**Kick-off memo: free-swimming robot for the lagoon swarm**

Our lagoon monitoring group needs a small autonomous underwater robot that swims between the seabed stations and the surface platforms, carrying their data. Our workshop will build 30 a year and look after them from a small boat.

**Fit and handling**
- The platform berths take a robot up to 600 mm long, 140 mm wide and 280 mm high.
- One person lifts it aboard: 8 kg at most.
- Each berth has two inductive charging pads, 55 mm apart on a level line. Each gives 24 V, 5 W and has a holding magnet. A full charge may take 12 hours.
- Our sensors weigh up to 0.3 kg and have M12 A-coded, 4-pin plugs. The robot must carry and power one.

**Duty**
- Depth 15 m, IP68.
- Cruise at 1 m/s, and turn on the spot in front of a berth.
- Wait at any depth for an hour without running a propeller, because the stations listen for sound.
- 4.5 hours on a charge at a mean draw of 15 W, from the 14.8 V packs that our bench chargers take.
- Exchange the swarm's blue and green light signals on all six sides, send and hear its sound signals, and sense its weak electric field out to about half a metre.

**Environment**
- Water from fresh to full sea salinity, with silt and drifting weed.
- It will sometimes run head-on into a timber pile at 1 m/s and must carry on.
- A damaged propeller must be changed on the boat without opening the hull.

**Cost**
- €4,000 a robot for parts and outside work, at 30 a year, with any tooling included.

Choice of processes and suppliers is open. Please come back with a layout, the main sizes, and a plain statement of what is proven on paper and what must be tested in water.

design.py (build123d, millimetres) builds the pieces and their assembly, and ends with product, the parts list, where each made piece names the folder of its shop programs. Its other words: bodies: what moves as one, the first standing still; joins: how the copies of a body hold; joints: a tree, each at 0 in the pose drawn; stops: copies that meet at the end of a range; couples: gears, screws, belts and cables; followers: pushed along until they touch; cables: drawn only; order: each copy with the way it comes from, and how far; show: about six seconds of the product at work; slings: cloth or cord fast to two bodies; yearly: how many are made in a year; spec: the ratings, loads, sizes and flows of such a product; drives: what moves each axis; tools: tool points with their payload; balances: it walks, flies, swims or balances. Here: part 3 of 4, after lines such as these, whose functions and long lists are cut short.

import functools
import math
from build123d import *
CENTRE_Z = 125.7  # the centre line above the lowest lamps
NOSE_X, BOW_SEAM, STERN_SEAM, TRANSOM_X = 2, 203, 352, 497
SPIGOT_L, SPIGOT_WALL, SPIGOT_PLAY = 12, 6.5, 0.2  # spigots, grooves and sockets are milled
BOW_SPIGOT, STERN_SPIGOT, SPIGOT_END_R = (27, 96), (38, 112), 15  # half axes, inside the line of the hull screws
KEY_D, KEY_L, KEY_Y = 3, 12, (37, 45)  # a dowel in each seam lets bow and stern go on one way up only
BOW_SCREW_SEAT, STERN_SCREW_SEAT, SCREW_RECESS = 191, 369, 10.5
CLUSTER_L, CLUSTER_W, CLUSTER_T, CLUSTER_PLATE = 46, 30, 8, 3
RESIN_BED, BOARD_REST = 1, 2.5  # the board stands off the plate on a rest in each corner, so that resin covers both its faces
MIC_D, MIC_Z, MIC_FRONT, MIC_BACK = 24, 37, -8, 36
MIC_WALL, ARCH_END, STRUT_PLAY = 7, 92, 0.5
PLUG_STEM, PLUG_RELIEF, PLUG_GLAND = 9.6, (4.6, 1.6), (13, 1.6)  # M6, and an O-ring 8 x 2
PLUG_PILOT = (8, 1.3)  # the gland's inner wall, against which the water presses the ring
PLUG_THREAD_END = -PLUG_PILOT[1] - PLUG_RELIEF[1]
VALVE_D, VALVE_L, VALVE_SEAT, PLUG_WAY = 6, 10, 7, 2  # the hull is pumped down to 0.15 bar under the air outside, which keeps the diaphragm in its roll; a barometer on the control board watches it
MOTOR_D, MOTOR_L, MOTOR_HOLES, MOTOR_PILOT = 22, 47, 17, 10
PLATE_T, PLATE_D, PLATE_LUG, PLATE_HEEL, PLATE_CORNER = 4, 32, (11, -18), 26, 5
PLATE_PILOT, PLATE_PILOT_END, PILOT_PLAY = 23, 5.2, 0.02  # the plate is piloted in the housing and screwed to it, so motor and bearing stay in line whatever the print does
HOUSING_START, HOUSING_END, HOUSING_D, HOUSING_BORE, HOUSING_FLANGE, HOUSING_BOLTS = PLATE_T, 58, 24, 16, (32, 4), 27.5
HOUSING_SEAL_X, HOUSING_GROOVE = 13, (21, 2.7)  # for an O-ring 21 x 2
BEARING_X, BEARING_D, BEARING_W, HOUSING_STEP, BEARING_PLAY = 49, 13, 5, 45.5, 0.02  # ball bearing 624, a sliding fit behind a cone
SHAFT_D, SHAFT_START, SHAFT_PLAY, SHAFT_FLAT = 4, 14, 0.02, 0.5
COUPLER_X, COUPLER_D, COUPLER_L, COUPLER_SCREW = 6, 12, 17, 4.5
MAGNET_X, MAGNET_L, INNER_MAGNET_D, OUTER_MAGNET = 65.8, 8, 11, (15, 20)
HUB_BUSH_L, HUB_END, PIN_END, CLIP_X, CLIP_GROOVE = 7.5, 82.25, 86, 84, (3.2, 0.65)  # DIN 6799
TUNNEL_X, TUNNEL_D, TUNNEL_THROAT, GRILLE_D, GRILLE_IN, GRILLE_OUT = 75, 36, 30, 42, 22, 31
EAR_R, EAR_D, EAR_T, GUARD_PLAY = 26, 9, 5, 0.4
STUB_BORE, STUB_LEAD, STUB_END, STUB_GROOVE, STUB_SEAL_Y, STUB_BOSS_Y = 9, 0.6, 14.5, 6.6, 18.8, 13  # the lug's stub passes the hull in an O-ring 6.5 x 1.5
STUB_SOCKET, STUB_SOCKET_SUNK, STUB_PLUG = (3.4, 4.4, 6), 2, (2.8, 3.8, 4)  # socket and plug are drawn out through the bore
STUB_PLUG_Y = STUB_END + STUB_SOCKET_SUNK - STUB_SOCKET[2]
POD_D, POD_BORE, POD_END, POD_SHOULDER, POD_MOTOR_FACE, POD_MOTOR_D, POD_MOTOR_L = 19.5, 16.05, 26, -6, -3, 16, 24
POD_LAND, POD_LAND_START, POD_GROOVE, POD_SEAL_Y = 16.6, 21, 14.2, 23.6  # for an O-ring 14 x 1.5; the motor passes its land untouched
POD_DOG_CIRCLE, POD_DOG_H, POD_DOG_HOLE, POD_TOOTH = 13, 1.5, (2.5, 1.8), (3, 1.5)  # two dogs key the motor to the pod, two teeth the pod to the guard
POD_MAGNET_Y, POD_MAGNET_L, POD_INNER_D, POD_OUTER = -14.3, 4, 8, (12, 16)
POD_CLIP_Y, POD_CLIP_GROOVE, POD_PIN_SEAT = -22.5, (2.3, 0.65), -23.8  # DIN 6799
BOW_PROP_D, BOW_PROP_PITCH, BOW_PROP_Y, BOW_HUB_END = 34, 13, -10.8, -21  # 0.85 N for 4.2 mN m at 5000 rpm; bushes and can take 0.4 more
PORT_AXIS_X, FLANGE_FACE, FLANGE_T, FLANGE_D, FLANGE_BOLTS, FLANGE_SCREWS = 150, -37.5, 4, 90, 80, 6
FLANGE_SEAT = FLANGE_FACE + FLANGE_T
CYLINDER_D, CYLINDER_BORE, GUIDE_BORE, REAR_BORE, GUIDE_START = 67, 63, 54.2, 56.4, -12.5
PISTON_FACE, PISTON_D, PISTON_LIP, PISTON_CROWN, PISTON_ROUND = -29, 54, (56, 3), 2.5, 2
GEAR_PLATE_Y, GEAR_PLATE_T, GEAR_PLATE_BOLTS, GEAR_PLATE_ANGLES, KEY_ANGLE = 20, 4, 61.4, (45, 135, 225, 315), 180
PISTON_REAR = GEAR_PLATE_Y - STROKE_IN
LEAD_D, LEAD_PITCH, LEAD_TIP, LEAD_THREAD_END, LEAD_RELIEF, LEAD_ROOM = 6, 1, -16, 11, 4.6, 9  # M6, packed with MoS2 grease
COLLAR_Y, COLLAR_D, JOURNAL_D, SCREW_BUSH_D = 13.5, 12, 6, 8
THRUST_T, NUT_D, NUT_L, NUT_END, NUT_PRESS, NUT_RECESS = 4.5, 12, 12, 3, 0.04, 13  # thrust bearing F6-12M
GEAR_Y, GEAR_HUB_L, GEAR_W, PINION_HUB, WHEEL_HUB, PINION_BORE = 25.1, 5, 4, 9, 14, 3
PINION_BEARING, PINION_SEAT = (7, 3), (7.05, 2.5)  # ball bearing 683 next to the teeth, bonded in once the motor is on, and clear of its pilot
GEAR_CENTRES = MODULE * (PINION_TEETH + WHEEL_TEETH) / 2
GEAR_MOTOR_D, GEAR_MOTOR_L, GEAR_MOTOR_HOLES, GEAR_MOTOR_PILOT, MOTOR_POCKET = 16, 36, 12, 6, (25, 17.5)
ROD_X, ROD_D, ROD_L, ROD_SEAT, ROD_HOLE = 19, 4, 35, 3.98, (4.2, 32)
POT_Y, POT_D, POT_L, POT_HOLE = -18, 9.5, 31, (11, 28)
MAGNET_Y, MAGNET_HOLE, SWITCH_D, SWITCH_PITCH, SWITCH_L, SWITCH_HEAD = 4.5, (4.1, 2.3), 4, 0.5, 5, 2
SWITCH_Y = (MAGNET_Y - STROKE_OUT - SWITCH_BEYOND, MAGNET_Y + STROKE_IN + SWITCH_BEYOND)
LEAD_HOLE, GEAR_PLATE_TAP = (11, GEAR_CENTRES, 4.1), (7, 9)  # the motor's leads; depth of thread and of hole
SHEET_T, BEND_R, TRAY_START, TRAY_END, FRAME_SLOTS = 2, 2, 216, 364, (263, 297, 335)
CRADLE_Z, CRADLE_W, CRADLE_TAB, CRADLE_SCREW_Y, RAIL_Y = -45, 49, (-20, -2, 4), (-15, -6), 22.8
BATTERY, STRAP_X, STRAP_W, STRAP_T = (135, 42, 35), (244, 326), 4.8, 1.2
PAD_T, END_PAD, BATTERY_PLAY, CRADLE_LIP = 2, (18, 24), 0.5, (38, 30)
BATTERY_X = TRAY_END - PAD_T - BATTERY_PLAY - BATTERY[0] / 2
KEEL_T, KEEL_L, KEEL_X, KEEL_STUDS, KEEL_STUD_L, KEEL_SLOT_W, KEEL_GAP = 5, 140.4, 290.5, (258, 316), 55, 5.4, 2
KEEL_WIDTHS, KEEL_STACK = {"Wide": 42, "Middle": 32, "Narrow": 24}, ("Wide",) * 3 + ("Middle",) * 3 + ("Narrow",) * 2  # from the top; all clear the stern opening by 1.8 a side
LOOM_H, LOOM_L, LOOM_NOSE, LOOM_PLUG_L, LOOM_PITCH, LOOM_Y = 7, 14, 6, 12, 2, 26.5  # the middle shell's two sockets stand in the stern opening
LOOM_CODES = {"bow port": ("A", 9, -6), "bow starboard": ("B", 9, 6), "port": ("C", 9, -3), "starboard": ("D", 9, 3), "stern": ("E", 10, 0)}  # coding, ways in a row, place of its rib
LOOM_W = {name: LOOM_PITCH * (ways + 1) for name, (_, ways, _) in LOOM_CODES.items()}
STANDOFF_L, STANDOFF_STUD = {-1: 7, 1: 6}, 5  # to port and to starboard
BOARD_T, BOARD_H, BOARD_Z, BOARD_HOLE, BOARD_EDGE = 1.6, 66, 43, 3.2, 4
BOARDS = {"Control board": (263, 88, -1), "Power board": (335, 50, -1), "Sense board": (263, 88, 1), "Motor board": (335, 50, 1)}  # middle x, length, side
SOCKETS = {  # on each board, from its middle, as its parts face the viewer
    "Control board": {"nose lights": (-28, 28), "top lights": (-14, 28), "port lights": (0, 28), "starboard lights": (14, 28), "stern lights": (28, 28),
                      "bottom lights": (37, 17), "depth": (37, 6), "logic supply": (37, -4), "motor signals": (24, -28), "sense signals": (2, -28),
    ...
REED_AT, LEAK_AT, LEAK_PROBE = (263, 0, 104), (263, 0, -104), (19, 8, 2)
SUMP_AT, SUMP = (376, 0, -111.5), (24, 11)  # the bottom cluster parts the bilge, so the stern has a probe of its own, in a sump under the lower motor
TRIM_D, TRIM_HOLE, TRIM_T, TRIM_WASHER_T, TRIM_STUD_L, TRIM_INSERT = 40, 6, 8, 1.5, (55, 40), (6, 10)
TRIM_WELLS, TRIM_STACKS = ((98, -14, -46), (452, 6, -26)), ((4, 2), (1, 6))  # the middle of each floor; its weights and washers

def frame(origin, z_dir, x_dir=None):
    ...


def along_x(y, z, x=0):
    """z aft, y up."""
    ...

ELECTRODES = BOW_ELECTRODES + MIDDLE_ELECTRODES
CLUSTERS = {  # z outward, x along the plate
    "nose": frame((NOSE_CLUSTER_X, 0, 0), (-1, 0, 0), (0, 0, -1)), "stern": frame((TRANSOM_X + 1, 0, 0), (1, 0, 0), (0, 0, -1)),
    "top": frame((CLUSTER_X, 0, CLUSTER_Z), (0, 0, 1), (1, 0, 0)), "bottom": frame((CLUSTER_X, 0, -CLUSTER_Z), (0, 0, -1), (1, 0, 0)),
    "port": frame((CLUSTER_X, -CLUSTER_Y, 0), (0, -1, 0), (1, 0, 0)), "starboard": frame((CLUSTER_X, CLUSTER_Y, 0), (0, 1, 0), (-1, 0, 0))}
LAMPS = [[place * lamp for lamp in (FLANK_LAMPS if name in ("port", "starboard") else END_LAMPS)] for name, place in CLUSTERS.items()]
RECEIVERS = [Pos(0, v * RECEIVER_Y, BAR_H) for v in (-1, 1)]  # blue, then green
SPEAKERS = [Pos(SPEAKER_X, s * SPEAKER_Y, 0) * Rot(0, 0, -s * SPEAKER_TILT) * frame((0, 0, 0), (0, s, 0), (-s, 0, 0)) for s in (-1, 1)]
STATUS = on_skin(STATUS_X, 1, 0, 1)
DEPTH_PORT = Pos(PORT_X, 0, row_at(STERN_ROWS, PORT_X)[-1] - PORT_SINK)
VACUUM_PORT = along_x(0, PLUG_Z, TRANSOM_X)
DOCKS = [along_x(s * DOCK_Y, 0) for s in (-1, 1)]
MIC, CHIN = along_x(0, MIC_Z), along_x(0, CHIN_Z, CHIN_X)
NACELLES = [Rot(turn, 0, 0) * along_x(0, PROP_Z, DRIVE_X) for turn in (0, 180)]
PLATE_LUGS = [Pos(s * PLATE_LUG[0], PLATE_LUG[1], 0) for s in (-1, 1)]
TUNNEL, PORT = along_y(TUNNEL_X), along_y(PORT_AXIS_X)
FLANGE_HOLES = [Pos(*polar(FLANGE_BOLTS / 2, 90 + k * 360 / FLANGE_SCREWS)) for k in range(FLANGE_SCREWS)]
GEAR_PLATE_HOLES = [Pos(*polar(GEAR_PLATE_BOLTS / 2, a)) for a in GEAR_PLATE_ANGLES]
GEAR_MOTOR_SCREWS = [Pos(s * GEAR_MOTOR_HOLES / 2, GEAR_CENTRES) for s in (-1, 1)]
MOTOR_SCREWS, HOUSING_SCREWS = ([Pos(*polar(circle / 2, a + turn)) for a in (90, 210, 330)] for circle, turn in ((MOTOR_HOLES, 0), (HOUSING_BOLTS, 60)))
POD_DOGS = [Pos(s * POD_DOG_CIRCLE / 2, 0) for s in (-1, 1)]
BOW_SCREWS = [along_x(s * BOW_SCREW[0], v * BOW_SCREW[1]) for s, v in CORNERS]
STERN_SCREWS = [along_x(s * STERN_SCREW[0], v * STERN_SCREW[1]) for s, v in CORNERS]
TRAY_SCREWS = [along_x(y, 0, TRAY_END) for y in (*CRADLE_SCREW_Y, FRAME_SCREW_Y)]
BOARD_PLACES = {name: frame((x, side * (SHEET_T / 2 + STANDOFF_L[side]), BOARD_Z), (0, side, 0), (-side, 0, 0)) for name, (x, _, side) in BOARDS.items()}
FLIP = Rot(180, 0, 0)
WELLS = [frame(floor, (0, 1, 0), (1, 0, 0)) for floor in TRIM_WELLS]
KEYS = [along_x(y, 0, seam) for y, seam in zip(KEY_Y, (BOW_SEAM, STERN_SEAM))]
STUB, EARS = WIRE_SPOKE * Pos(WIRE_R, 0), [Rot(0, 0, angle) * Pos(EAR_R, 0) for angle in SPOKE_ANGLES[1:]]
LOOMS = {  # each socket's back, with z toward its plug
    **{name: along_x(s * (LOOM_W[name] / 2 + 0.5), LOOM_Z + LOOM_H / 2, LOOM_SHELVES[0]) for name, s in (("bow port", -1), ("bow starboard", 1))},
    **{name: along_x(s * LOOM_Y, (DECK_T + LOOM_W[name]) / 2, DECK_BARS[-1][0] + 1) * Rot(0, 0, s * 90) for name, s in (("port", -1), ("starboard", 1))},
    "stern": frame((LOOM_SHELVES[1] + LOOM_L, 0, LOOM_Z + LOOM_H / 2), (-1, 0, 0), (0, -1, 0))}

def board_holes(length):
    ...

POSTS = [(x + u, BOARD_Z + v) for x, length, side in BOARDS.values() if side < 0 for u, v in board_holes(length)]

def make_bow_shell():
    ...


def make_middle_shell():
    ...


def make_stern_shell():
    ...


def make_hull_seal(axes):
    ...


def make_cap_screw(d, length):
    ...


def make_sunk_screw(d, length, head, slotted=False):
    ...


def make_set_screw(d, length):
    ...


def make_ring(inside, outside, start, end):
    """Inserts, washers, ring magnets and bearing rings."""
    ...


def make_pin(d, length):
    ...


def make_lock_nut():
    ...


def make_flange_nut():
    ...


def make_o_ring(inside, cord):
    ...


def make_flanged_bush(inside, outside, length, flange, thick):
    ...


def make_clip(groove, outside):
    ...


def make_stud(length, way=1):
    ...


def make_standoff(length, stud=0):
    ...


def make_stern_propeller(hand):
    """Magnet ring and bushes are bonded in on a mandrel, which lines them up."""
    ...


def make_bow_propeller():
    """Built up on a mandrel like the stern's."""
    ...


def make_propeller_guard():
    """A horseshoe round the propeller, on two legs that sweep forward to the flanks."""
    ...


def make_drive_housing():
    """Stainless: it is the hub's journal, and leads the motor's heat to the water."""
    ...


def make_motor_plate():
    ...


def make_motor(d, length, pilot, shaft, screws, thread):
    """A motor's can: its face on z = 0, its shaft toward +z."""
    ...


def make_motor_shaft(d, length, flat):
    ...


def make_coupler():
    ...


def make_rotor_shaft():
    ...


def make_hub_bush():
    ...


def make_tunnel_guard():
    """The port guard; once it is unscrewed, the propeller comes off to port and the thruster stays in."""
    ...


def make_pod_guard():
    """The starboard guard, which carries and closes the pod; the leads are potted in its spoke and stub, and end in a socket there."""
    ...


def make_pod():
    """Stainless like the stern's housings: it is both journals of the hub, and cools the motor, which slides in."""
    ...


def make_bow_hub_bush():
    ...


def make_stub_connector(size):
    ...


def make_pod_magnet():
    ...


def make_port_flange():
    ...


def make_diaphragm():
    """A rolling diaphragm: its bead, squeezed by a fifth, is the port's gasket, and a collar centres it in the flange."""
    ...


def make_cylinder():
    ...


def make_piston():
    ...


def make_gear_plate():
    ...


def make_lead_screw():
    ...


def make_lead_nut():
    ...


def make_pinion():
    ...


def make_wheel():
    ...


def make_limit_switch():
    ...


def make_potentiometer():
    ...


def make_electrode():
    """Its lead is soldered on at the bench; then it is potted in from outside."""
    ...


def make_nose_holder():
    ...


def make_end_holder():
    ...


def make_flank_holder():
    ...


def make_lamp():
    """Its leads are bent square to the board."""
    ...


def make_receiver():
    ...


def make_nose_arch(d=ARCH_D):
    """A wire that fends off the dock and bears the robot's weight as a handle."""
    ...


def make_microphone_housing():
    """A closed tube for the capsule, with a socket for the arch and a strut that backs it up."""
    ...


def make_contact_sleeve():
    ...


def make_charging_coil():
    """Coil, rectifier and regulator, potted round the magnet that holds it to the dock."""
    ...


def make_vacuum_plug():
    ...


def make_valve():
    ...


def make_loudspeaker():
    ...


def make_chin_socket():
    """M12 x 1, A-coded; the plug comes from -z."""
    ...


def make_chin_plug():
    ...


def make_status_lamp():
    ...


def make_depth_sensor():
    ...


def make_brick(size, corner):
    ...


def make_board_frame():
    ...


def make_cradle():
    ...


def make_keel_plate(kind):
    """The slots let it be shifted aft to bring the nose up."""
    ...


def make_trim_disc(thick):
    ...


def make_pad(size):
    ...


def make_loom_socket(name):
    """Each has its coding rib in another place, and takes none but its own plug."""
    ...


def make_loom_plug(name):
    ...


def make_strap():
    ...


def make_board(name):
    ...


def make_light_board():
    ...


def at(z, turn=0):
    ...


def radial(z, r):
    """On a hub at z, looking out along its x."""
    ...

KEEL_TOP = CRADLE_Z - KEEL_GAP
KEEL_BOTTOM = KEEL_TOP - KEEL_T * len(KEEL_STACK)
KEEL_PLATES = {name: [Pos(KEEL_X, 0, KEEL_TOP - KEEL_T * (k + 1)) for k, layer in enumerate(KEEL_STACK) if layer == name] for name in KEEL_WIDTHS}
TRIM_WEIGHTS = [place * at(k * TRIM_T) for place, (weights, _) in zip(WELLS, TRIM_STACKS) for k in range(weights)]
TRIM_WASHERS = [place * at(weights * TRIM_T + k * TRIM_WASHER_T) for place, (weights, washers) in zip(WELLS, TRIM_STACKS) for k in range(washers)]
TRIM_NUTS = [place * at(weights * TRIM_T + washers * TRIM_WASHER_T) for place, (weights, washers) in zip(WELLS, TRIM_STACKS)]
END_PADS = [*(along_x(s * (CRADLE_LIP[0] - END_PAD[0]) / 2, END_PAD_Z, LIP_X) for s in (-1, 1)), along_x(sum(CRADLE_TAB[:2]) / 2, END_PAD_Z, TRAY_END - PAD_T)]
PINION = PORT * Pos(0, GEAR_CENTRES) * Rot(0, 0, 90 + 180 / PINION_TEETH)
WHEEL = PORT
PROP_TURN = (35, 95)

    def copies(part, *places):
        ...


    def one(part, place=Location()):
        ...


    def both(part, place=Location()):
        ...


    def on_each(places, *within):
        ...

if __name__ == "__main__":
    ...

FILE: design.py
    insert_m4, insert_m3, lamp, end_holder = make_ring(4, 5, -8, 0), make_ring(3, 4, -5, 0), make_lamp(), make_end_holder()
    plate_back, gear_screw = GEAR_PLATE_Y + GEAR_PLATE_T, GEAR_Y + GEAR_W + GEAR_HUB_L / 2
    pinion_bearing = PORT * Pos(0, GEAR_CENTRES, plate_back - PINION_SEAT[1])
    assembly = Compound(children=[
        one(make_middle_shell()),  # Middle shell-1
        one(make_bow_shell()),  # Bow shell-1
        one(make_stern_shell()),  # Stern shell-1
        one(make_hull_seal(BOW_SPIGOT), along_x(0, 0, BOW_SEAM - SPIGOT_L / 2)),  # Bow O-ring-1
        one(make_hull_seal(STERN_SPIGOT), along_x(0, 0, STERN_SEAM + SPIGOT_L / 2)),  # Stern O-ring-1
        *copies(insert_m4, *on_each(BOW_SCREWS, at(BOW_SEAM) * FLIP), *on_each(STERN_SCREWS, at(STERN_SEAM)), *(PORT * hole * at(FLANGE_SEAT) * FLIP for hole in FLANGE_HOLES)),  # Insert M4
        *copies(insert_m3, *TRAY_SCREWS, *on_each(NACELLES, *(lug * at(PLATE_T) * FLIP for lug in PLATE_LUGS))),  # Insert M3
        *copies(make_cap_screw(4, 20), *on_each(BOW_SCREWS, at(BOW_SCREW_SEAT) * FLIP)),  # Bow screw
        *copies(make_cap_screw(4, 25), *on_each(STERN_SCREWS, at(STERN_SCREW_SEAT))),  # Stern screw
        *copies(make_pin(KEY_D, KEY_L), *on_each(KEYS, at(-KEY_L / 2))),  # Seam dowel

        *both(make_drive_housing()),  # Drive housing
        *both(make_o_ring(HOUSING_GROOVE[0], 2), at(HOUSING_SEAL_X + HOUSING_GROOVE[1] / 2)),  # Housing O-ring
        *both(make_motor_plate()),  # Motor plate
        *both(make_motor(MOTOR_D, MOTOR_L, MOTOR_PILOT, SHAFT_D, MOTOR_SCREWS, 2)),  # Stern motor
        *both(make_motor_shaft(SHAFT_D, SHAFT_START - 0.5, 9)),  # Stern motor shaft
        *copies(make_sunk_screw(2, 8, 3.8, True), *on_each(NACELLES, *(hole * at(PLATE_PILOT_END - 0.1) for hole in MOTOR_SCREWS))),  # Motor screw
        *copies(make_cap_screw(2, 8), *on_each(NACELLES, *(hole * FLIP for hole in HOUSING_SCREWS))),  # Housing screw
        *copies(make_cap_screw(3, 10), *on_each(NACELLES, *(lug * FLIP for lug in PLATE_LUGS))),  # Motor plate screw
        *both(make_coupler(), at(COUPLER_X)),  # Shaft coupler
        *copies(make_set_screw(3, 4), *on_each(NACELLES, radial(COUPLER_X + COUPLER_SCREW, SHAFT_D / 2 - SHAFT_FLAT + 4), radial(COUPLER_X + COUPLER_L - COUPLER_SCREW, (SHAFT_D - SHAFT_PLAY) / 2 + 4)), WHEEL * radial(gear_screw, JOURNAL_D / 2 - SHAFT_FLAT + 4)),  # Set screw
        *both(make_rotor_shaft()),  # Rotor shaft
        *both(make_ring(SHAFT_D, 6.9, 0, BEARING_W), at(BEARING_X)),  # Rotor bearing inner ring
        *both(make_ring(7, BEARING_D, 0, BEARING_W), at(BEARING_X)),  # Rotor bearing outer ring
        *both(make_ring(SHAFT_D, INNER_MAGNET_D, 0, MAGNET_L), at(MAGNET_X)),  # Inner magnet rotor
        *both(make_ring(*OUTER_MAGNET, 0, MAGNET_L), at(MAGNET_X)),  # Outer magnet rotor
        *both(make_hub_bush(), at(MAGNET_X - HUB_BUSH_L)),  # Hub bush
        one(make_stern_propeller(1), NACELLES[0] * at(0, PROP_TURN[0])),  # Upper propeller-1
        one(make_stern_propeller(-1), NACELLES[1] * at(0, PROP_TURN[1])),  # Lower propeller-1
        *both(make_flanged_bush(4, 5.5, 6, 9.5, 0.75), at(HUB_END)),  # Tail bush
        *both(make_ring(4.3, 9, 0, 0.8), at(CLIP_X - 0.8)),  # Thrust washer
        *both(make_clip(CLIP_GROOVE[0], 7), at(CLIP_X)),  # Propeller clip
        *both(make_propeller_guard()),  # Propeller guard

        one(make_tunnel_guard(), TUNNEL),  # Tunnel guard-1
        one(make_pod_guard(), TUNNEL),  # Pod guard-1
        one(make_pod(), TUNNEL),  # Motor pod-1
        one(make_o_ring(POD_GROOVE, 1.5), TUNNEL * at(POD_SEAL_Y)),  # Pod O-ring-1
        one(make_o_ring(STUB_GROOVE, 1.5), TUNNEL * STUB * at(STUB_SEAL_Y)),  # Stub O-ring-1
        one(make_stub_connector(STUB_SOCKET), TUNNEL * STUB * at(STUB_END + STUB_SOCKET_SUNK)),  # Thruster socket-1
        one(make_stub_connector(STUB_PLUG), TUNNEL * STUB * at(STUB_PLUG_Y)),  # Thruster plug-1
        *copies(insert_m3, *(TUNNEL * ear * seat for seat in (at(GRILLE_IN), at(-GRILLE_IN) * FLIP) for ear in EARS)),  # Thruster insert
        *copies(make_cap_screw(3, 10), *(TUNNEL * ear * seat for seat in (at(GRILLE_IN + EAR_T), at(-GRILLE_IN - EAR_T) * FLIP) for ear in EARS)),  # Thruster screw
        one(make_motor(POD_MOTOR_D, POD_MOTOR_L, 6, 2, POD_DOGS, 2), TUNNEL * at(POD_MOTOR_FACE) * FLIP),  # Bow motor-1
        *copies(make_set_screw(2, 4), *(TUNNEL * dog * at(POD_MOTOR_FACE - POD_DOG_H) * FLIP for dog in POD_DOGS)),  # Motor dog
        one(make_motor_shaft(2, POD_MOTOR_FACE - POD_MAGNET_Y, POD_MAGNET_L), TUNNEL * at(POD_MOTOR_FACE) * FLIP),  # Bow motor shaft-1
        one(make_pod_magnet(), TUNNEL * at(POD_MAGNET_Y)),  # Bow inner magnet rotor-1
        one(make_ring(*POD_OUTER, 0, POD_MAGNET_L), TUNNEL * at(POD_MAGNET_Y)),  # Bow outer magnet rotor-1
        one(make_bow_propeller(), TUNNEL * at(0, 30)),  # Bow propeller-1
        one(make_flanged_bush(3, 4.5, 5, 7.5, 0.75), TUNNEL * at(BOW_HUB_END) * FLIP),  # Bow bush-1
        one(make_bow_hub_bush(), TUNNEL * at(POD_MAGNET_Y + POD_MAGNET_L)),  # Bow hub bush-1
        one(make_ring(3.2, 7, 0, 0.5), TUNNEL * at(POD_CLIP_Y)),  # Bow thrust washer-1
        one(make_clip(POD_CLIP_GROOVE[0], 6), TUNNEL * at(POD_CLIP_Y) * FLIP),  # Bow propeller clip-1

        one(make_port_flange(), PORT),  # Port flange-1
        *copies(make_sunk_screw(4, 10, 7.5, True), *(PORT * hole * at(FLANGE_FACE + 0.2, 25 * k) * FLIP for k, hole in enumerate(FLANGE_HOLES))),  # Flange screw
        one(make_diaphragm(), PORT),  # Rolling diaphragm-1
        one(make_cylinder(), PORT),  # Cylinder-1
        one(make_piston(), PORT),  # Piston-1
        one(make_lead_nut(), PORT * at(NUT_END - NUT_L)),  # Lead nut-1
        one(make_pin(4, 2), PORT * radial(MAGNET_Y, PISTON_D / 2 - MAGNET_HOLE[1])),  # Piston magnet-1
        one(make_lead_screw(), WHEEL),  # Lead screw-1
        one(make_ring(JOURNAL_D, COLLAR_D, 0, THRUST_T - 1.5), PORT * at(GEAR_PLATE_Y - THRUST_T)),  # Thrust bearing shaft ring-1
        one(make_ring(JOURNAL_D + 0.2, COLLAR_D, 0, 1.5), PORT * at(GEAR_PLATE_Y - 1.5)),  # Thrust bearing housing ring-1
        one(make_gear_plate(), PORT),  # Gear plate-1
        one(make_flanged_bush(JOURNAL_D, SCREW_BUSH_D, 4, COLLAR_D, 1), PORT * at(plate_back)),  # Screw bush-1
        one(make_flanged_bush(2.6, 4, 5, 5.5, 1), PORT * Pos(*LEAD_HOLE[:2], plate_back)),  # Cable bush-1
        *copies(make_pin(ROD_D, ROD_L), *(PORT * Pos(s * ROD_X, 0, plate_back - ROD_L) for s in (-1, 1))),  # Guide rod
        *copies(make_sunk_screw(2.5, 10, 4.7, True), *(PORT * hole * at(plate_back - 0.1) for hole in GEAR_PLATE_HOLES)),  # Gear plate screw
        one(make_motor(GEAR_MOTOR_D, GEAR_MOTOR_L, GEAR_MOTOR_PILOT, PINION_BORE, [Pos(s * GEAR_MOTOR_HOLES / 2, 0) for s in (-1, 1)], 2), PORT * Pos(0, GEAR_CENTRES, GEAR_PLATE_Y)),  # Piston gear motor-1
        one(make_motor_shaft(PINION_BORE, 13, 9), PINION * at(GEAR_PLATE_Y)),  # Piston gear motor shaft-1
        *copies(make_sunk_screw(2, 6, 3.8, True), *(PORT * hole * at(plate_back - 0.1) for hole in GEAR_MOTOR_SCREWS)),  # Gear motor screw
        one(make_ring(PINION_BORE, 4.3, 0, PINION_BEARING[1]), pinion_bearing),  # Pinion bearing inner ring-1
        one(make_ring(4.4, PINION_BEARING[0], 0, PINION_BEARING[1]), pinion_bearing),  # Pinion bearing outer ring-1
        one(make_pinion(), PINION * at(GEAR_Y)),  # Pinion-1
        one(make_set_screw(2.5, 3), PINION * radial(gear_screw, PINION_BORE / 2 - SHAFT_FLAT + 3)),  # Pinion set screw-1
        one(make_wheel(), WHEEL * at(GEAR_Y)),  # Gear wheel-1
        one(make_potentiometer(), PORT * Pos(0, POT_Y)),  # Potentiometer-1
        one(make_pin(3, POT_L - 3), PORT * Pos(0, POT_Y, PISTON_REAR - POT_HOLE[1])),  # Potentiometer plunger-1
        *copies(make_limit_switch(), *(PORT * radial(y, CYLINDER_D / 2) for y in SWITCH_Y)),  # Limit switch

        *copies(make_electrode(), *ELECTRODES),  # Electrode
        one(make_nose_holder(), CLUSTERS["nose"]),  # Nose light holder-1
        *copies(end_holder, CLUSTERS["stern"], CLUSTERS["top"], CLUSTERS["bottom"]),  # End light holder
        *copies(make_flank_holder(), CLUSTERS["port"], CLUSTERS["starboard"]),  # Flank light holder
        *copies(make_light_board(), *on_each(CLUSTERS.values(), at(-CLUSTER_PLATE - RESIN_BED) * FLIP)),  # Light board
        *copies(lamp, *(place for cluster in LAMPS for place in cluster[:2])),  # Blue lamp
        *copies(lamp, *(place for cluster in LAMPS for place in cluster[2:])),  # Green lamp
        *copies(make_receiver(), *on_each(CLUSTERS.values(), RECEIVERS[0])),  # Blue receiver
        *copies(make_receiver(), *on_each(CLUSTERS.values(), RECEIVERS[1])),  # Green receiver
        one(make_microphone_housing()),  # Microphone housing-1
        one(make_nose_arch()),  # Nose arch-1
        one(make_pin(18, 10), MIC * at(MIC_FRONT + MIC_WALL)),  # Microphone-1
        *copies(make_contact_sleeve(), *DOCKS),  # Contact sleeve
        *copies(make_charging_coil(), *DOCKS),  # Charging coil
        one(make_chin_socket(), CHIN),  # Chin socket-1

        one(make_chin_plug(), CHIN),  # Chin plug-1
        one(make_status_lamp(), STATUS),  # Status lamp-1
        *copies(make_loudspeaker(), *SPEAKERS),  # Loudspeaker
        one(make_depth_sensor(), DEPTH_PORT),  # Depth sensor-1
        one(make_vacuum_plug(), VACUUM_PORT),  # Vacuum plug-1
        one(make_valve(), VACUUM_PORT * at(VALVE_SEAT)),  # Relief valve-1
        one(make_ring(6, 7, -8, 0), VACUUM_PORT * at(-PLUG_GLAND[1])),  # Insert M6-1
        one(make_o_ring(PLUG_PILOT[0], 2), VACUUM_PORT * at(-PLUG_GLAND[1] / 2)),  # Plug O-ring-1
        one(make_brick((19, 5, 4), 1), Pos(REED_AT) * FLIP),  # Reed switch-1
        *copies(make_brick(LEAK_PROBE, 0.5), Pos(LEAK_AT), Pos(SUMP_AT)),  # Leak probe

        one(make_cradle()),  # Battery cradle-1
        *copies(make_stud(KEEL_STUD_L), *(Pos(x, 0, CRADLE_Z + SHEET_T) * FLIP for x in KEEL_STUDS)),  # Keel stud
        *copies(make_ring(5.3, 15, 0, KEEL_GAP), *(Pos(x, 0, KEEL_TOP) for x in KEEL_STUDS)),  # Keel spacer
        *copies(make_keel_plate("Wide"), *KEEL_PLATES["Wide"]),  # Wide keel plate
        *copies(make_keel_plate("Middle"), *KEEL_PLATES["Middle"]),  # Middle keel plate
        *copies(make_keel_plate("Narrow"), *KEEL_PLATES["Narrow"]),  # Narrow keel plate
        *copies(make_flange_nut(), *(Pos(x, 0, KEEL_BOTTOM) * FLIP for x in KEEL_STUDS)),  # Keel nut
        *copies(make_ring(5, TRIM_INSERT[0], -TRIM_INSERT[1], 0), *WELLS),  # Insert M5
        one(make_stud(TRIM_STUD_L[0], -1), WELLS[0] * at(TRIM_STUD_L[0] - TRIM_INSERT[1])),  # Bow trim stud-1
        one(make_stud(TRIM_STUD_L[1], -1), WELLS[1] * at(TRIM_STUD_L[1] - TRIM_INSERT[1])),  # Stern trim stud-1
        *copies(make_trim_disc(TRIM_T), *TRIM_WEIGHTS),  # Trim weight
        *copies(make_trim_disc(TRIM_WASHER_T), *TRIM_WASHERS),  # Trim washer
        *copies(make_lock_nut(), *TRIM_NUTS),  # Trim nut
        one(make_pad(BATTERY[:2]), Pos(BATTERY_X, 0, CRADLE_Z + SHEET_T)),  # Battery pad-1
        *copies(make_pad(END_PAD), *END_PADS),  # Battery end pad
        one(make_brick(BATTERY, 2), Pos(BATTERY_X, 0, CRADLE_Z + SHEET_T + PAD_T)),  # Battery-1
        *copies(make_strap(), *(Pos(x, 0, CRADLE_Z) for x in STRAP_X)),  # Battery strap
        one(make_board_frame()),  # Board frame-1
        *copies(make_cap_screw(3, 6), *on_each(TRAY_SCREWS, at(SHEET_T))),  # Tray screw
        *copies(make_standoff(STANDOFF_L[1], STANDOFF_STUD), *(frame((x, SHEET_T / 2, z), (0, 1, 0), (1, 0, 0)) for x, z in POSTS)),  # Male standoff
        *copies(make_standoff(STANDOFF_L[-1]), *(frame((x, -SHEET_T / 2, z), (0, -1, 0), (1, 0, 0)) for x, z in POSTS)),  # Female standoff
        one(make_board("Control board"), BOARD_PLACES["Control board"]),  # Control board-1
        one(make_board("Power board"), BOARD_PLACES["Power board"]),  # Power board-1
        one(make_board("Sense board"), BOARD_PLACES["Sense board"]),  # Sense board-1
        one(make_board("Motor board"), BOARD_PLACES["Motor board"]),  # Motor board-1
        *copies(make_cap_screw(3, 5), *(BOARD_PLACES[name] * Pos(*hole, BOARD_T) for name in BOARDS for hole in board_holes(BOARDS[name][1]))),  # Board screw
        one(make_loom_socket("bow port"), LOOMS["bow port"]),  # Loom socket A-1
        one(make_loom_plug("bow port"), LOOMS["bow port"]),  # Loom plug A-1
        one(make_loom_socket("bow starboard"), LOOMS["bow starboard"]),  # Loom socket B-1
        one(make_loom_plug("bow starboard"), LOOMS["bow starboard"]),  # Loom plug B-1
        one(make_loom_socket("port"), LOOMS["port"]),  # Loom socket C-1
        one(make_loom_plug("port"), LOOMS["port"]),  # Loom plug C-1
        one(make_loom_socket("starboard"), LOOMS["starboard"]),  # Loom socket D-1
        one(make_loom_plug("starboard"), LOOMS["starboard"]),  # Loom plug D-1
        one(make_loom_socket("stern"), LOOMS["stern"]),  # Loom socket E-1
        one(make_loom_plug("stern"), LOOMS["stern"]),  # Loom plug E-1
    ])


# ---------------------------------------------------------------- what it is made of

ORANGE, BLUE, PALE, GREY = "#f2a228 paint", "#3c74ac plastic", "#dcdad2 paint", "#a4a4a2 paint"


def made(name, material, finish, **more):
    return {name: {"folder": name.lower().replace(" ", "_"), "material": material, "finish": finish, **more}}


def bought(name, what, finish=None, material=None, grams=None, **more):
    given = {"bought": what, "finish": finish, "material": material, "grams": grams, **more}
    return {name: {key: value for key, value in given.items() if value is not None}}


def thread(male, d, pitch, start, end):
    start, end = ((0, 0, p) if isinstance(p, (int, float)) else p for p in (start, end))
    return {"male": male, "d": d, "pitch": pitch, "from": list(start), "to": list(end)}


def tapped(places, d, pitch, start, end):
    return [thread(False, d, pitch, (place * at(start)).position, (place * at(end)).position) for place in places]


A4 = {"finish": "stainless steel", "material": "stainless steel 316"}
NBR = {"finish": "black rubber", "material": "rubber NBR"}
STERN_MOTOR = "brushed DC motor 22 x 47, ball bearings, suppressed, 14.8 V 20 W, 3000 rpm, 30 mN m"
BOW_MOTOR = "brushed DC motor 16 x 24, suppressed, 14.8 V 5 W, 5000 rpm, 5 mN m"
GEAR_MOTOR = "planetary gear motor 16 x 36, 150:1, suppressed, 14.8 V 4 W, 64 rpm, 0.22 N m"
STERN_COUPLING = "coaxial magnetic coupling 20 x 8, six poles, neodymium, slips at 60 mN m"
BOW_COUPLING = "coaxial magnetic coupling 16 x 4, four poles, neodymium, slips at 9 mN m"
POT = "linear potentiometer 10k, 22 mm travel, spring return"
STUB_CONNECTOR = "in-line crimp connector, 2 ways, 1.25 mm pitch, 1 A, keyed"
THRUST = "thrust ball bearing F6-12M, 6 x 12 x 4.5"
PIECES = [
    made("Middle shell", "PA12", ORANGE), made("Bow shell", "PA12", ORANGE), made("Stern shell", "PA12", ORANGE),
    bought("Bow O-ring", "O-ring 127 x 3.5, NBR 70", grams=5, **NBR), bought("Stern O-ring", "O-ring 150 x 3.5, NBR 70", grams=5.5, **NBR),
    bought("Insert M4", "INSERT M4x8", **A4), bought("Insert M5", "INSERT M5x10", **A4), bought("Insert M3", "INSERT M3x5"), bought("Insert M6", "INSERT M6x8"),
    bought("Bow screw", "ISO4762 M4x20", **A4), bought("Stern screw", "ISO4762 M4x25", **A4), bought("Seam dowel", "ISO2338 3x12", **A4),

    made("Drive housing", "stainless steel 316", "#858585 steel", threads=tapped(HOUSING_SCREWS, 2, 0.4, HOUSING_START, HOUSING_START + HOUSING_FLANGE[1])),
    bought("Housing O-ring", "ORING 21x2", **NBR),
    made("Motor plate", "aluminium 6061-T6", "aluminium"),
    bought("Stern motor", STERN_MOTOR, "steel", "steel", 93, threads=tapped(MOTOR_SCREWS, 2, 0.4, 0, -3.5)),
    bought("Stern motor shaft", STERN_MOTOR, "steel", "stainless steel", 2),
    bought("Motor screw", "slotted countersunk screw ISO 2009 M2 x 8, A4", grams=0.2, threads=[thread(True, 2, 0.4, -1.2, -8)], **A4),
    bought("Housing screw", "ISO4762 M2x8"), bought("Motor plate screw", "ISO4762 M3x10"), bought("Set screw", "ISO4026 M3x4", **A4),
    made("Shaft coupler", "brass C360", "brass", threads=tapped([radial(z, 0) for z in (COUPLER_SCREW, COUPLER_L - COUPLER_SCREW)], 3, 0.5, SHAFT_D / 2, COUPLER_D / 2)),
    made("Rotor shaft", "stainless steel 303", "stainless steel"),
    bought("Rotor bearing inner ring", "BEARING 624"), bought("Rotor bearing outer ring", "BEARING 624"),
    bought("Inner magnet rotor", STERN_COUPLING, "nickel", "neodymium", 4.9),
    bought("Outer magnet rotor", STERN_COUPLING, "black", "neodymium, epoxy coated", 8.3),
    made("Hub bush", "phenolic laminate", "brown plastic"),
    made("Upper propeller", "PA12", BLUE), made("Lower propeller", "PA12", BLUE),
    bought("Tail bush", "flanged plain bush 4 x 5.5 x 6, flange 9.5, plastic", "dark grey plastic", "filled PPS with solid lubricant", 0.15),
    bought("Thrust washer", "ISO7089 M4", **A4), bought("Propeller clip", "DIN6799 3.2", **A4),
    made("Propeller guard", "PA12", ORANGE),

    made("Tunnel guard", "PA12", ORANGE), made("Pod guard", "PA12", ORANGE), made("Motor pod", "stainless steel 316", "#858585 steel"),
    bought("Pod O-ring", "ORING 14x1.5", **NBR), bought("Stub O-ring", "ORING 6.5x1.5", **NBR),
    bought("Thruster socket", STUB_CONNECTOR, "#e6e4dc plastic", "PA66", 0.1), bought("Thruster plug", STUB_CONNECTOR, "#e6e4dc plastic", "PA66", 0.1),
    bought("Thruster insert", "INSERT M3x5", **A4), bought("Thruster screw", "ISO4762 M3x10", **A4),
    bought("Bow motor", BOW_MOTOR, "steel", "steel", 22, threads=tapped(POD_DOGS, 2, 0.4, 0, -3.5)), bought("Bow motor shaft", BOW_MOTOR, "steel", "stainless steel", 0.5),
    bought("Motor dog", "ISO4026 M2x4", **A4),
    bought("Bow inner magnet rotor", BOW_COUPLING, "nickel", "neodymium", 1.4),
    bought("Bow outer magnet rotor", BOW_COUPLING, "black", "neodymium, epoxy coated", 2.7),
    made("Bow propeller", "PA12", BLUE),
    bought("Bow bush", "flanged plain bush 3 x 4.5 x 5, flange 7.5, plastic", "dark grey plastic", "filled PPS with solid lubricant", 0.1),
    made("Bow hub bush", "phenolic laminate", "brown plastic"), bought("Bow thrust washer", "ISO7089 M3", **A4), bought("Bow propeller clip", "DIN6799 2.3", **A4),

    made("Port flange", "stainless steel 316", "#b2b2b0 steel"),
    bought("Flange screw", "slotted countersunk screw ISO 2009 M4 x 10, A4", grams=1.1, threads=[thread(True, 4, 0.7, -2.2, -10)], **A4),
    made("Rolling diaphragm", "rubber NBR", "#c40606 rubber"),  # a ply of polyester fabric is moulded in and isn't drawn
    made("Cylinder", "acetal (POM)", "white plastic", threads=tapped(GEAR_PLATE_HOLES, 2.5, 0.45, GEAR_PLATE_Y, GEAR_PLATE_Y - GEAR_PLATE_TAP[0])
         + tapped([radial(y, CYLINDER_D / 2) for y in SWITCH_Y], SWITCH_D, SWITCH_PITCH, 0, -SWITCH_L)),
    made("Piston", "aluminium 6061-T6", "#c40606 anodised aluminium"),
    made("Lead nut", "phosphor bronze", "bronze", threads=[thread(False, LEAD_D, LEAD_PITCH, 0, NUT_L)]),
    bought("Piston magnet", "MAGNET 4x2"),
    made("Lead screw", "stainless steel 303", "stainless steel", threads=[thread(True, LEAD_D, LEAD_PITCH, LEAD_TIP, LEAD_THREAD_END)]),
    bought("Thrust bearing shaft ring", THRUST, "steel", "bearing steel", 1.3), bought("Thrust bearing housing ring", THRUST, "steel", "bearing steel", 0.9),
    made("Gear plate", "aluminium 6061-T6", "aluminium"),
    bought("Screw bush", "flanged plain bush 6 x 8 x 4, flange 12, plastic", "dark grey plastic", "filled pa6 with solid lubricant", 0.2),
    bought("Cable bush", "cable bush 2.6 x 4 x 5, nylon", "black plastic", "PA66", 0.1),
    bought("Guide rod", "ISO2338 4x35"),
    bought("Gear plate screw", "slotted countersunk screw ISO 2009 M2.5 x 10, A4", grams=0.4, threads=[thread(True, 2.5, 0.45, -1.5, -10)], **A4),
    bought("Piston gear motor", GEAR_MOTOR, "steel", "steel", 32, threads=tapped([Pos(s * GEAR_MOTOR_HOLES / 2, 0) for s in (-1, 1)], 2, 0.4, 0, -3.5)),
    bought("Piston gear motor shaft", GEAR_MOTOR, "steel", "stainless steel", 1),
    bought("Gear motor screw", "slotted countersunk screw ISO 2009 M2 x 6, A4", grams=0.2, threads=[thread(True, 2, 0.4, -1.2, -6)], **A4),
    made("Pinion", "brass C360", "brass", threads=tapped([radial(GEAR_W + GEAR_HUB_L / 2, 0)], 2.5, 0.45, PINION_BORE / 2, PINION_HUB / 2)),
    bought("Pinion set screw", "ISO4026 M2.5x3", **A4), bought("Pinion bearing inner ring", "BEARING 683"), bought("Pinion bearing outer ring", "BEARING 683"),
    made("Gear wheel", "brass C360", "brass", threads=tapped([radial(GEAR_W + GEAR_HUB_L / 2, 0)], 3, 0.5, JOURNAL_D / 2, WHEEL_HUB / 2)),
    bought("Potentiometer", POT, "blue plastic", "PBT", 6), bought("Potentiometer plunger", POT, "steel", "stainless steel", 1.8),
    bought("Limit switch", "Hall limit switch M4 x 0.5 x 5, switches at 30 mT of either pole, 3.3 V, open collector, with lead", "black plastic", "PBT", 0.3, threads=[thread(True, SWITCH_D, SWITCH_PITCH, 0, -SWITCH_L)]),

    made("Electrode", "stainless steel 316", "#b8b018 gold"),
    made("Nose light holder", "PA12", PALE), made("End light holder", "PA12", PALE), made("Flank light holder", "PA12", PALE),
    made("Light board", "FR4", "green"),
    bought("Blue lamp", "LED 10 mm, blue, 3.2 V 20 mA", "#2a1ed0 plastic", "epoxy", 1.1),
    bought("Green lamp", "LED 10 mm, green, diffused, 2.2 V 20 mA", "#bfe0d4 plastic", "epoxy", 1.1),
    bought("Blue receiver", "photodiode 12.5 mm with a blue filter", "#b8b0ee plastic", "epoxy", 1),
    bought("Green receiver", "photodiode 12.5 mm with a green filter", "#b0dcb4 plastic", "epoxy", 1),
    made("Microphone housing", "PA12", GREY), made("Nose arch", "stainless steel 316", "#a4a4a2 steel"),
    bought("Microphone", "piezo hydrophone capsule 18 x 10, with lead", "brass", "ceramic in epoxy", 8),
    made("Contact sleeve", "PVC", "#e6e4dc plastic"),
    bought("Charging coil", "inductive power receiver 17 x 24, potted, 24 V 5 W, with docking magnet and lead", "#606060 plastic", "ferrite and copper in epoxy", 9),
    bought("Chin socket", "circular connector M12 A, 4 pins, panel, IP68, 30 V 4 A", "#8c8c8c plastic", "PA66", 9, threads=[thread(False, 12, 1, -6, 3)]),
    bought("Chin plug", "circular cable plug M12 A, 4 pins, straight, IP68, gland blanked", "#8c8c8c plastic", "PA66", 26, threads=[thread(True, 12, 1, -6, 2)]),
    bought("Status lamp", "LED 8 mm, green, 2.2 V 20 mA, with lead", "#7fd0a8 plastic", "epoxy", 0.6),
    bought("Loudspeaker", "sealed underwater loudspeaker 57 x 13, 8 ohm 2 W, with lead", "#b0b0ae plastic", "potted ABS", 62),
    bought("Depth sensor", "pressure and temperature sensor 12 x 8, 0 to 5 bar, I2C, 3.3 V, with lead", "#f2f2f0 plastic", "stainless steel 316", 4),
    made("Vacuum plug", "aluminium 6061-T6", "#6cb070 anodised aluminium", threads=[thread(True, 6, 1, -PLUG_STEM, PLUG_THREAD_END)]),
    bought("Plug O-ring", "ORING 8x2", **NBR), bought("Relief valve", "cartridge check valve 6 x 10, FKM seat, vents outward at 0.1 bar", "black plastic", "PEEK", 0.4),
    bought("Reed switch", "bistable reed switch 19 x 5 x 4, 100 V 0.25 A, with lead", "black plastic", "ABS", 1),
    bought("Leak probe", "leak probe 19 x 8, two contacts, with lead", "green", "FR4", 0.6),

    made("Battery cradle", "aluminium 5052-H32", "aluminium"),
    bought("Keel stud", "STUD M5x55"), bought("Keel spacer", "spacer washer 5.3 x 15 x 2", "aluminium", "aluminium", 0.8),
    *(made(f"{name} keel plate", "mild steel S235", "zinc steel") for name in KEEL_WIDTHS),
    made("Trim weight", "stainless steel 316", "stainless steel"), made("Trim washer", "stainless steel 316", "stainless steel"),
    bought("Bow trim stud", "ROD M5x55", **A4), bought("Stern trim stud", "ROD M5x40", **A4), bought("Trim nut", "ISO7040 M5", **A4),
    bought("Keel nut", "serrated flange nut M5, class 8, zinc plated, DIN 6923", "zinc steel", "steel, class 8", 2.1, threads=[thread(False, 5, 0.8, 0, 5)]),
    made("Battery pad", "rubber EPDM", "black rubber"), made("Battery end pad", "rubber EPDM", "black rubber"),
    bought("Battery", "lithium polymer battery 4S, 14.8 V 5 Ah, 135 x 42 x 35, with protection board, balancer and thermistor", "#2850a0 plastic", "lithium polymer", 470),
    bought("Battery strap", "cable tie 4.8 x 200, nylon, 220 N", "black plastic", "PA66", 1.2, flexible=True),
    made("Board frame", "aluminium 5052-H32", "aluminium"), bought("Tray screw", "ISO4762 M3x6"),
    bought("Male standoff", "male-female hexagon standoff M3 x 6 + 5, brass", "brass", "brass", 1.3, threads=[thread(True, 3, 0.5, 0, -STANDOFF_STUD), thread(False, 3, 0.5, STANDOFF_L[1], 1.5)]),
    bought("Female standoff", "hexagon standoff M3 x 7, female-female, brass", "brass", "brass", 1.1, threads=[thread(False, 3, 0.5, 0, STANDOFF_L[-1])]),
    *(made(name, "FR4", "green") for name in BOARDS), bought("Board screw", "ISO4762 M3x5"),
    *(bought(f"Loom {half} {code}", f"in-line crimp {half}, 2 x {ways} ways, 2 mm pitch, 3 A, latched, coding {code}", "#e6e4dc plastic", "PA66", 2.5)
      for code, ways, _ in LOOM_CODES.values() for half in ("socket", "plug"))]


# ---------------------------------------------------------------- how it moves and goes together

def world(point):
    point = point.position if isinstance(point, Location) else Vector(point)
    return [round(v, 2) for v in point + Vector(0, 0, CENTRE_Z)]


def way(place, local=(0, 0, 1)):
    return [round(v, 4) for v in (place * Pos(local)).position - place.position]


def some(name, first, last=None):
    return [f"{name}-{k}" for k in range(first, (last or first) + 1)]


def put(names, source=None, travel=30, **more):
    names = [names] if isinstance(names, str) else names
    return {"put": names, **({"from": list(source), "travel": travel} if source else {}), **more}


def group(name, steps, source, travel):
    return [{"group": name, "steps": steps}, put("@" + name, source, travel)]


AFT, AHEAD, UP, DOWN, TO_PORT, TO_STARBOARD = (1, 0, 0), (-1, 0, 0), (0, 0, 1), (0, 0, -1), (0, -1, 0), (0, 1, 0)
HOLDERS = ["Nose light holder-1", *some("End light holder", 1, 3), *some("Flank light holder", 1, 2)]
PROPELLERS = ["Upper propeller-1", "Lower propeller-1"]


def cluster_lamps(k):
    return [*some("Blue lamp", 2 * k + 1, 2 * k + 2), *some("Green lamp", 2 * k + 1, 2 * k + 2)]


def cluster_receivers(k):
    return [f"Blue receiver-{k + 1}", f"Green receiver-{k + 1}"]


def cluster_steps(name):
    k, out = list(CLUSTERS).index(name), way(CLUSTERS[name])
    return group(name + " lights", [put(HOLDERS[k]), put([*cluster_lamps(k), *cluster_receivers(k)], out),
                                    put(f"Light board-{k + 1}", [-v for v in out])], out, 30)


def electrode_steps(first, last):
    return [put(f"Electrode-{k}", way(ELECTRODES[k - 1])) for k in range(first, last + 1)]


def trim_steps(n, end):
    before, stack = [sum(other[kind] for other in TRIM_STACKS[:n - 1]) for kind in (0, 1)], TRIM_STACKS[n - 1]
    discs = [f"{name}-{first + k + 1}" for name, first, count in zip(("Trim weight", "Trim washer"), before, stack) for k in range(count)]
    return [put(name, TO_STARBOARD, 60) for name in (f"{end} trim stud-1", *discs, f"Trim nut-{n}")]


def loom(half, *names):
    return [f"Loom {half} {LOOM_CODES[name][0]}-1" for name in names]


def stern_drive_steps(n):
    side = way(NACELLES[n - 1], (1, 0, 0))
    dry = [put([f"Stern motor-{n}", f"Stern motor shaft-{n}"]), put(f"Motor plate-{n}", AFT), put(some("Motor screw", 3 * n - 2, 3 * n), AFT),
           put(f"Shaft coupler-{n}", AFT), put(f"Rotor shaft-{n}", AFT, 80), put(some("Set screw", 2 * n - 1, 2 * n), side),
           put([f"Rotor bearing inner ring-{n}", f"Rotor bearing outer ring-{n}"], AFT, 40), put(f"Inner magnet rotor-{n}", AFT)]
    wet = [put(PROPELLERS[n - 1]), put(f"Outer magnet rotor-{n}", AHEAD), put(f"Hub bush-{n}", AHEAD), put(f"Tail bush-{n}", AFT)]
    unit = [put(f"Drive housing-{n}"), put(f"Housing O-ring-{n}", AFT, 90), *group(f"dry rotor {n}", dry, AHEAD, 80), put(some("Housing screw", 3 * n - 2, 3 * n), AHEAD, 60)]
    return [*group(f"drive {n}", unit, AHEAD, 160),
            put(some("Motor plate screw", 2 * n - 1, 2 * n), AHEAD, 90), *group(f"propeller {n}", wet, AFT, 45), put(f"Thrust washer-{n}", AFT),
            put(f"Propeller clip-{n}", [-v for v in side], 40)]


THRUSTER_STEPS = [put("Motor pod-1"),
                  *group("bow motor", [put(["Bow motor-1", "Bow motor shaft-1"]), put(some("Motor dog", 1, 2), TO_PORT), put("Bow inner magnet rotor-1", TO_PORT)], TO_STARBOARD, 50),
                  *group("pod guard", [put("Pod guard-1"), put(["Pod O-ring-1", "Stub O-ring-1"], TO_PORT), put(["Thruster socket-1", "Thruster plug-1"], TO_PORT)], TO_STARBOARD, 30),
                  *group("bow propeller", [put("Bow propeller-1"), put("Bow outer magnet rotor-1", TO_STARBOARD), put("Bow hub bush-1", TO_STARBOARD), put("Bow bush-1", TO_PORT)], TO_PORT, 30),
                  put("Bow thrust washer-1", TO_PORT), put("Bow propeller clip-1", AHEAD)]
BUOYANCY_STEPS = [put("Gear plate-1"), put(some("Guide rod", 1, 2), TO_PORT), put(["Screw bush-1", "Cable bush-1"], TO_STARBOARD),
                  put(["Piston gear motor-1", "Piston gear motor shaft-1"], TO_PORT), put(some("Gear motor screw", 1, 2), TO_STARBOARD),
                  put(["Pinion bearing inner ring-1", "Pinion bearing outer ring-1"], TO_STARBOARD),
                  put(["Potentiometer-1", "Potentiometer plunger-1"], TO_STARBOARD, 50),
                  put(["Thrust bearing shaft ring-1", "Thrust bearing housing ring-1"], TO_PORT, 45), put("Lead screw-1", TO_PORT, 60),
                  put("Gear wheel-1", TO_STARBOARD), put("Set screw-5", way(WHEEL, (1, 0, 0)), 40), put("Pinion-1", TO_STARBOARD), put("Pinion set screw-1", way(PINION, (1, 0, 0))),
                  *group("piston", [put("Piston-1"), put("Lead nut-1", TO_STARBOARD), put("Piston magnet-1", AFT)], TO_PORT, 50),
                  put("Cylinder-1", TO_PORT, 65), put(some("Gear plate screw", 1, 4), TO_STARBOARD)]
BOW_STEPS = [put("Bow shell-1"), put(some("Insert M4", 9, 14), TO_PORT), put("Insert M5-1", TO_STARBOARD, 60), put(some("Thruster insert", 1, 2), TO_STARBOARD), put(some("Thruster insert", 3, 4), TO_PORT),
             *electrode_steps(1, 6), *cluster_steps("nose"),
             put(some("Charging coil", 1, 2), AHEAD), put(some("Contact sleeve", 1, 2), AHEAD),
             *group("microphone", [put("Microphone housing-1"), put("Microphone-1", AFT, 50), put("Nose arch-1", UP, 45)], AHEAD, 105),
             put("Status lamp-1", way(STATUS)), put("Chin socket-1", AHEAD), put("Chin plug-1", AHEAD),
             *group("bow thruster", THRUSTER_STEPS, TO_STARBOARD, 80), put(some("Thruster screw", 1, 2), TO_STARBOARD), put("Tunnel guard-1", TO_PORT), put(some("Thruster screw", 3, 4), TO_PORT),
             *group("buoyancy unit", BUOYANCY_STEPS, TO_PORT, 90), put("Rolling diaphragm-1", TO_PORT), put("Port flange-1", TO_PORT), put(some("Flange screw", 1, 6), TO_PORT),
             put(some("Limit switch", 1, 2), AFT), put(loom("socket", "bow port", "bow starboard"), AFT, 50)]
STERN_STEPS = [put("Stern shell-1"), put(some("Insert M3", 4, 7), AHEAD, 80), put("Insert M5-2", TO_STARBOARD, 60), put("Insert M6-1", AFT), *cluster_steps("stern"),
               *(put(f"Loudspeaker-{k + 1}", way(place)) for k, place in enumerate(SPEAKERS)), put("Leak probe-2", AHEAD, 40), put("Depth sensor-1", UP),
               *stern_drive_steps(1), *stern_drive_steps(2), put(loom("socket", "stern"), AHEAD, 65)]
KEEL_STEPS = [put("Battery cradle-1"), put(some("Keel stud", 1, 2), UP, 60), put("Battery pad-1", UP), put(some("Battery end pad", 1, 2), AFT), put("Battery end pad-3", AHEAD),
              put("Battery-1", UP, 50), put(some("Battery strap", 1, 2), in_place="tied"),
              put(some("Keel spacer", 1, 2), DOWN, 60), *(put(f"{name} keel plate-{k}", DOWN, 60) for name in KEEL_WIDTHS for k in range(1, KEEL_STACK.count(name) + 1)),
              put(some("Keel nut", 1, 2), DOWN)]
FRAME_STEPS = [put("Board frame-1"), put(some("Male standoff", 1, 8), TO_STARBOARD), put(some("Female standoff", 1, 8), TO_PORT),
               put(["Control board-1", "Power board-1"], TO_PORT), put(some("Board screw", 1, 8), TO_PORT),
               put(["Sense board-1", "Motor board-1"], TO_STARBOARD), put(some("Board screw", 9, 16), TO_STARBOARD)]
# The frame goes in while both ends are open, with its looms laced on; the bow's two tails are led out through the front, one behind the other.
# Then each end shell is held 80 mm off its seam, takes its plugs there, and is pushed home.
# Screws in the drives and the buoyancy unit and the trim studs are set with thread locker; wet stainless threads and all O-rings are greased.
ORDER = [put("Middle shell-1"), put(some("Insert M4", 1, 4), AHEAD), put([*some("Insert M4", 5, 8), *some("Insert M3", 1, 3)], AFT),
         put("Reed switch-1", path=[[0, 0, -40], [130, 0, 0]]), put("Leak probe-1", path=[[0, 0, 40], [130, 0, 0]]), *electrode_steps(7, 14),
         put("Seam dowel-1", AHEAD), put("Seam dowel-2", AFT), put(loom("socket", "port", "starboard"), AFT),
         *(step for name in ("top", "bottom", "port", "starboard") for step in cluster_steps(name)),
         *group("keel", KEEL_STEPS, AFT, 160), *group("boards", FRAME_STEPS, AFT, 160), put(some("Tray screw", 1, 3), AFT), put(loom("plug", "port", "starboard"), AFT),
         put("Bow O-ring-1", AHEAD), *group("bow", [*BOW_STEPS, put(loom("plug", "bow port", "bow starboard"), AFT, 40)], AHEAD, 80), put(some("Bow screw", 1, 4), AHEAD, 130),
         put("Stern O-ring-1", AFT), *group("stern", [*STERN_STEPS, put(loom("plug", "stern"), AHEAD, 50)], AFT, 80), put(some("Stern screw", 1, 4), path=[[75, 0, 0]]),
         put("Propeller guard-1", UP, 70), put("Propeller guard-2", DOWN, 70), put("Plug O-ring-1", AFT), put("Vacuum plug-1", AFT), put("Relief valve-1", AFT),
         *trim_steps(1, "Bow"), *trim_steps(2, "Stern")]

JOINS = [
    # The knurled inserts are melted in with a hot iron, not pressed cold
    *([name, "Middle shell-1", "press"] for name in (*some("Insert M4", 1, 8), *some("Insert M3", 1, 3))),
    *([name, "Bow shell-1", "press"] for name in (*some("Insert M4", 9, 14), "Insert M5-1", *some("Thruster insert", 1, 4))),
    *([name, "Stern shell-1", "press"] for name in (*some("Insert M3", 4, 7), "Insert M5-2", "Insert M6-1")),
    # Fittings and their leads are potted in epoxy; the port tunnel guard is screwed on, and the pod's pin centres it before its screws are tightened
    *([name, "Bow shell-1", "glue"] for name in (HOLDERS[0], "Microphone housing-1", "Nose arch-1", *some("Charging coil", 1, 2), "Status lamp-1", "Chin socket-1",
                                                 *some("Electrode", 1, 6), *loom("socket", "bow port", "bow starboard"))),
    *([name, "Middle shell-1", "glue"] for name in (*HOLDERS[2:], "Reed switch-1", "Leak probe-1", *some("Electrode", 7, 14), *some("Seam dowel", 1, 2), *loom("socket", "port", "starboard"))),
    *([name, "Stern shell-1", "glue"] for name in (HOLDERS[1], *some("Loudspeaker", 1, 2), "Depth sensor-1", "Leak probe-2", *some("Propeller guard", 1, 2), *loom("socket", "stern"))),
    *([*loom("plug", name), *loom("socket", name), "snap"] for name in LOOMS),
    *([name, holder, "glue"] for k, holder in enumerate(HOLDERS) for name in (*cluster_lamps(k), *cluster_receivers(k), f"Light board-{k + 1}")),
    *([name, f"Light board-{k + 1}", "solder"] for k in range(len(HOLDERS)) for name in (*cluster_lamps(k), *cluster_receivers(k))),
    *([name, "Microphone housing-1", "glue"] for name in ("Microphone-1", "Nose arch-1")), *([f"Contact sleeve-{n}", f"Charging coil-{n}", "glue"] for n in (1, 2)),
    *(join for n in (1, 2) for join in (
        [f"Rotor bearing inner ring-{n}", f"Rotor shaft-{n}", "glue"], [f"Inner magnet rotor-{n}", f"Rotor shaft-{n}", "glue"],
        *([f"{name}-{n}", PROPELLERS[n - 1], "glue"] for name in ("Outer magnet rotor", "Hub bush", "Tail bush")), [f"Propeller clip-{n}", f"Drive housing-{n}", "snap"],
        [f"Keel stud-{n}", "Battery cradle-1", "press"],  # self-clinching: the sheet flows in under a flush ribbed head, which isn't drawn
        [f"Battery strap-{n}", "Battery-1", "tie"], [f"Battery strap-{n}", "Battery cradle-1", "tie"],  # a cable tie, held by its ratchet
        [f"Guide rod-{n}", "Gear plate-1", "press"])),
    ["Motor pod-1", "Pod guard-1", "glue"],  # a bead of soft sealant outside the O-ring, against the pull of the propeller's magnets
    ["Thruster socket-1", "Pod guard-1", "glue"], ["Bow inner magnet rotor-1", "Bow motor shaft-1", "glue"], ["Bow propeller clip-1", "Motor pod-1", "snap"],
    *([name, "Bow propeller-1", "glue"] for name in ("Bow outer magnet rotor-1", "Bow hub bush-1", "Bow bush-1")),
    ["Lead nut-1", "Piston-1", "press"], ["Piston magnet-1", "Piston-1", "glue"], ["Cable bush-1", "Gear plate-1", "glue"],
    ["Screw bush-1", "Gear plate-1", "press"],  # sold oversize, drawn as pressed in
    ["Potentiometer-1", "Gear plate-1", "glue"], ["Pinion bearing outer ring-1", "Gear plate-1", "glue"], ["Relief valve-1", "Vacuum plug-1", "glue"],
    *([name, "Battery cradle-1", "glue"] for name in ("Battery pad-1", *some("Battery end pad", 1, 3)))]


def stern_rotor(n):
    names = ("Stern motor shaft", "Shaft coupler", "Rotor shaft", "Rotor bearing inner ring", "Inner magnet rotor", "Outer magnet rotor", "Hub bush", "Tail bush")
    return [*(f"{name}-{n}" for name in names), *some("Set screw", 2 * n - 1, 2 * n), PROPELLERS[n - 1]]


# ---------------------------------------------------------------- wiring
# Each shell's leads end in its own sockets. The frame's tails to bow and stern are 100 mm longer than drawn and hang in one bight in that shell's room
# So does the bow's lead to the thruster's plug, which follows the thruster out; the motor has a coil of 40 mm in the pod's cap

def lead(d, colour, *points, cores=1):
    points = [Vector(world(p)) for p in points]
    steps = [(b - a).normalized() for a, b in zip(points, points[1:])]
    heads = [steps[0], *((a + b).normalized() for a, b in zip(steps[1:-2], steps[2:-1])), steps[-1]]
    heads = [heads[0], steps[0], *heads[1:-1], steps[-1], heads[-1]] if len(points) > 3 else [steps[0]] * len(points)
    return {"d": d, "cores": cores, "finish": colour + " rubber", "through": [["hull", list(p), [round(v, 3) for v in head]] for p, head in zip(points, heads)]}


def twin(d, apart, pitch, aside, *points):
    """A red and a black core side by side; they part for the terminals at the start, and for the socket's pins at the end."""
    points = [p.position if isinstance(p, Location) else Vector(p) for p in points]
    gaps, aside, offsets = [apart, *[d + 0.1] * (len(points) - 3), pitch, pitch], Vector(aside), []
    for k in reversed(range(len(points))):
        ahead = (points[min(k + 1, len(points) - 1)] - points[max(k - 1, 0)]).normalized()
        aside = (aside - ahead * aside.dot(ahead)).normalized()
        offsets.insert(0, aside * gaps[k] / 2)
    return [lead(d, colour, *(p + offset * s for p, offset in zip(points, offsets))) for s, colour in ((-1, "red"), (1, "black"))]


def plug(board, name, pin=0.0, rise=5):
    """The last two points of a lead: above its socket, and in it."""
    u, v = SOCKETS[board][name]
    return [BOARD_PLACES[board] * Pos(u + pin, v, BOARD_T + h) for h in (rise, 0)]


def toward(board, name, dx, dz, pin=0.0, high=10):
    """A lead that comes in a bow from (dx, dz) beside its socket."""
    above, end = plug(board, name, pin)
    return [above.position + Vector(dx, BOARDS[board][2] * (high - 5), dz), above, end]


def from_aft(board, name, pin=0.0):
    """The last two points of a lead whose socket lies flat and faces aft."""
    (u, v), side = SOCKETS[board][name], BOARDS[board][2]
    return [BOARD_PLACES[board] * Pos(reach, v + pin, BOARD_T + h) for reach, h in ((-side * 33, 3), (u, 1))]


def from_above(board, name, dx, pin=0.0):
    """A lead that runs along the frame's top edge and drops into a socket that lies flat and faces up."""
    u, v = SOCKETS[board][name]
    above, end = (BOARD_PLACES[board] * Pos(u + pin, v + reach, BOARD_T + h) for reach, h in ((6, 2), (0, 1)))
    return [above.position + Vector(dx, 0, 3.5), above, end]


def loom_way(name, k, row, z):
    return LOOMS[name] * Pos(LOOM_PITCH * (k + 1) - LOOM_W[name] / 2, row, z)


def into(name, k, row=0):
    """The last two points of a shell's lead, at way k (from 0) of its socket."""
    return [loom_way(name, k, row, z) for z in (-4, 0)]


def out_of(name, k, row=0):
    """The first two points of the frame's lead from that way."""
    return [loom_way(name, k, row, LOOM_L + LOOM_PLUG_L + z) for z in (0, 3)]
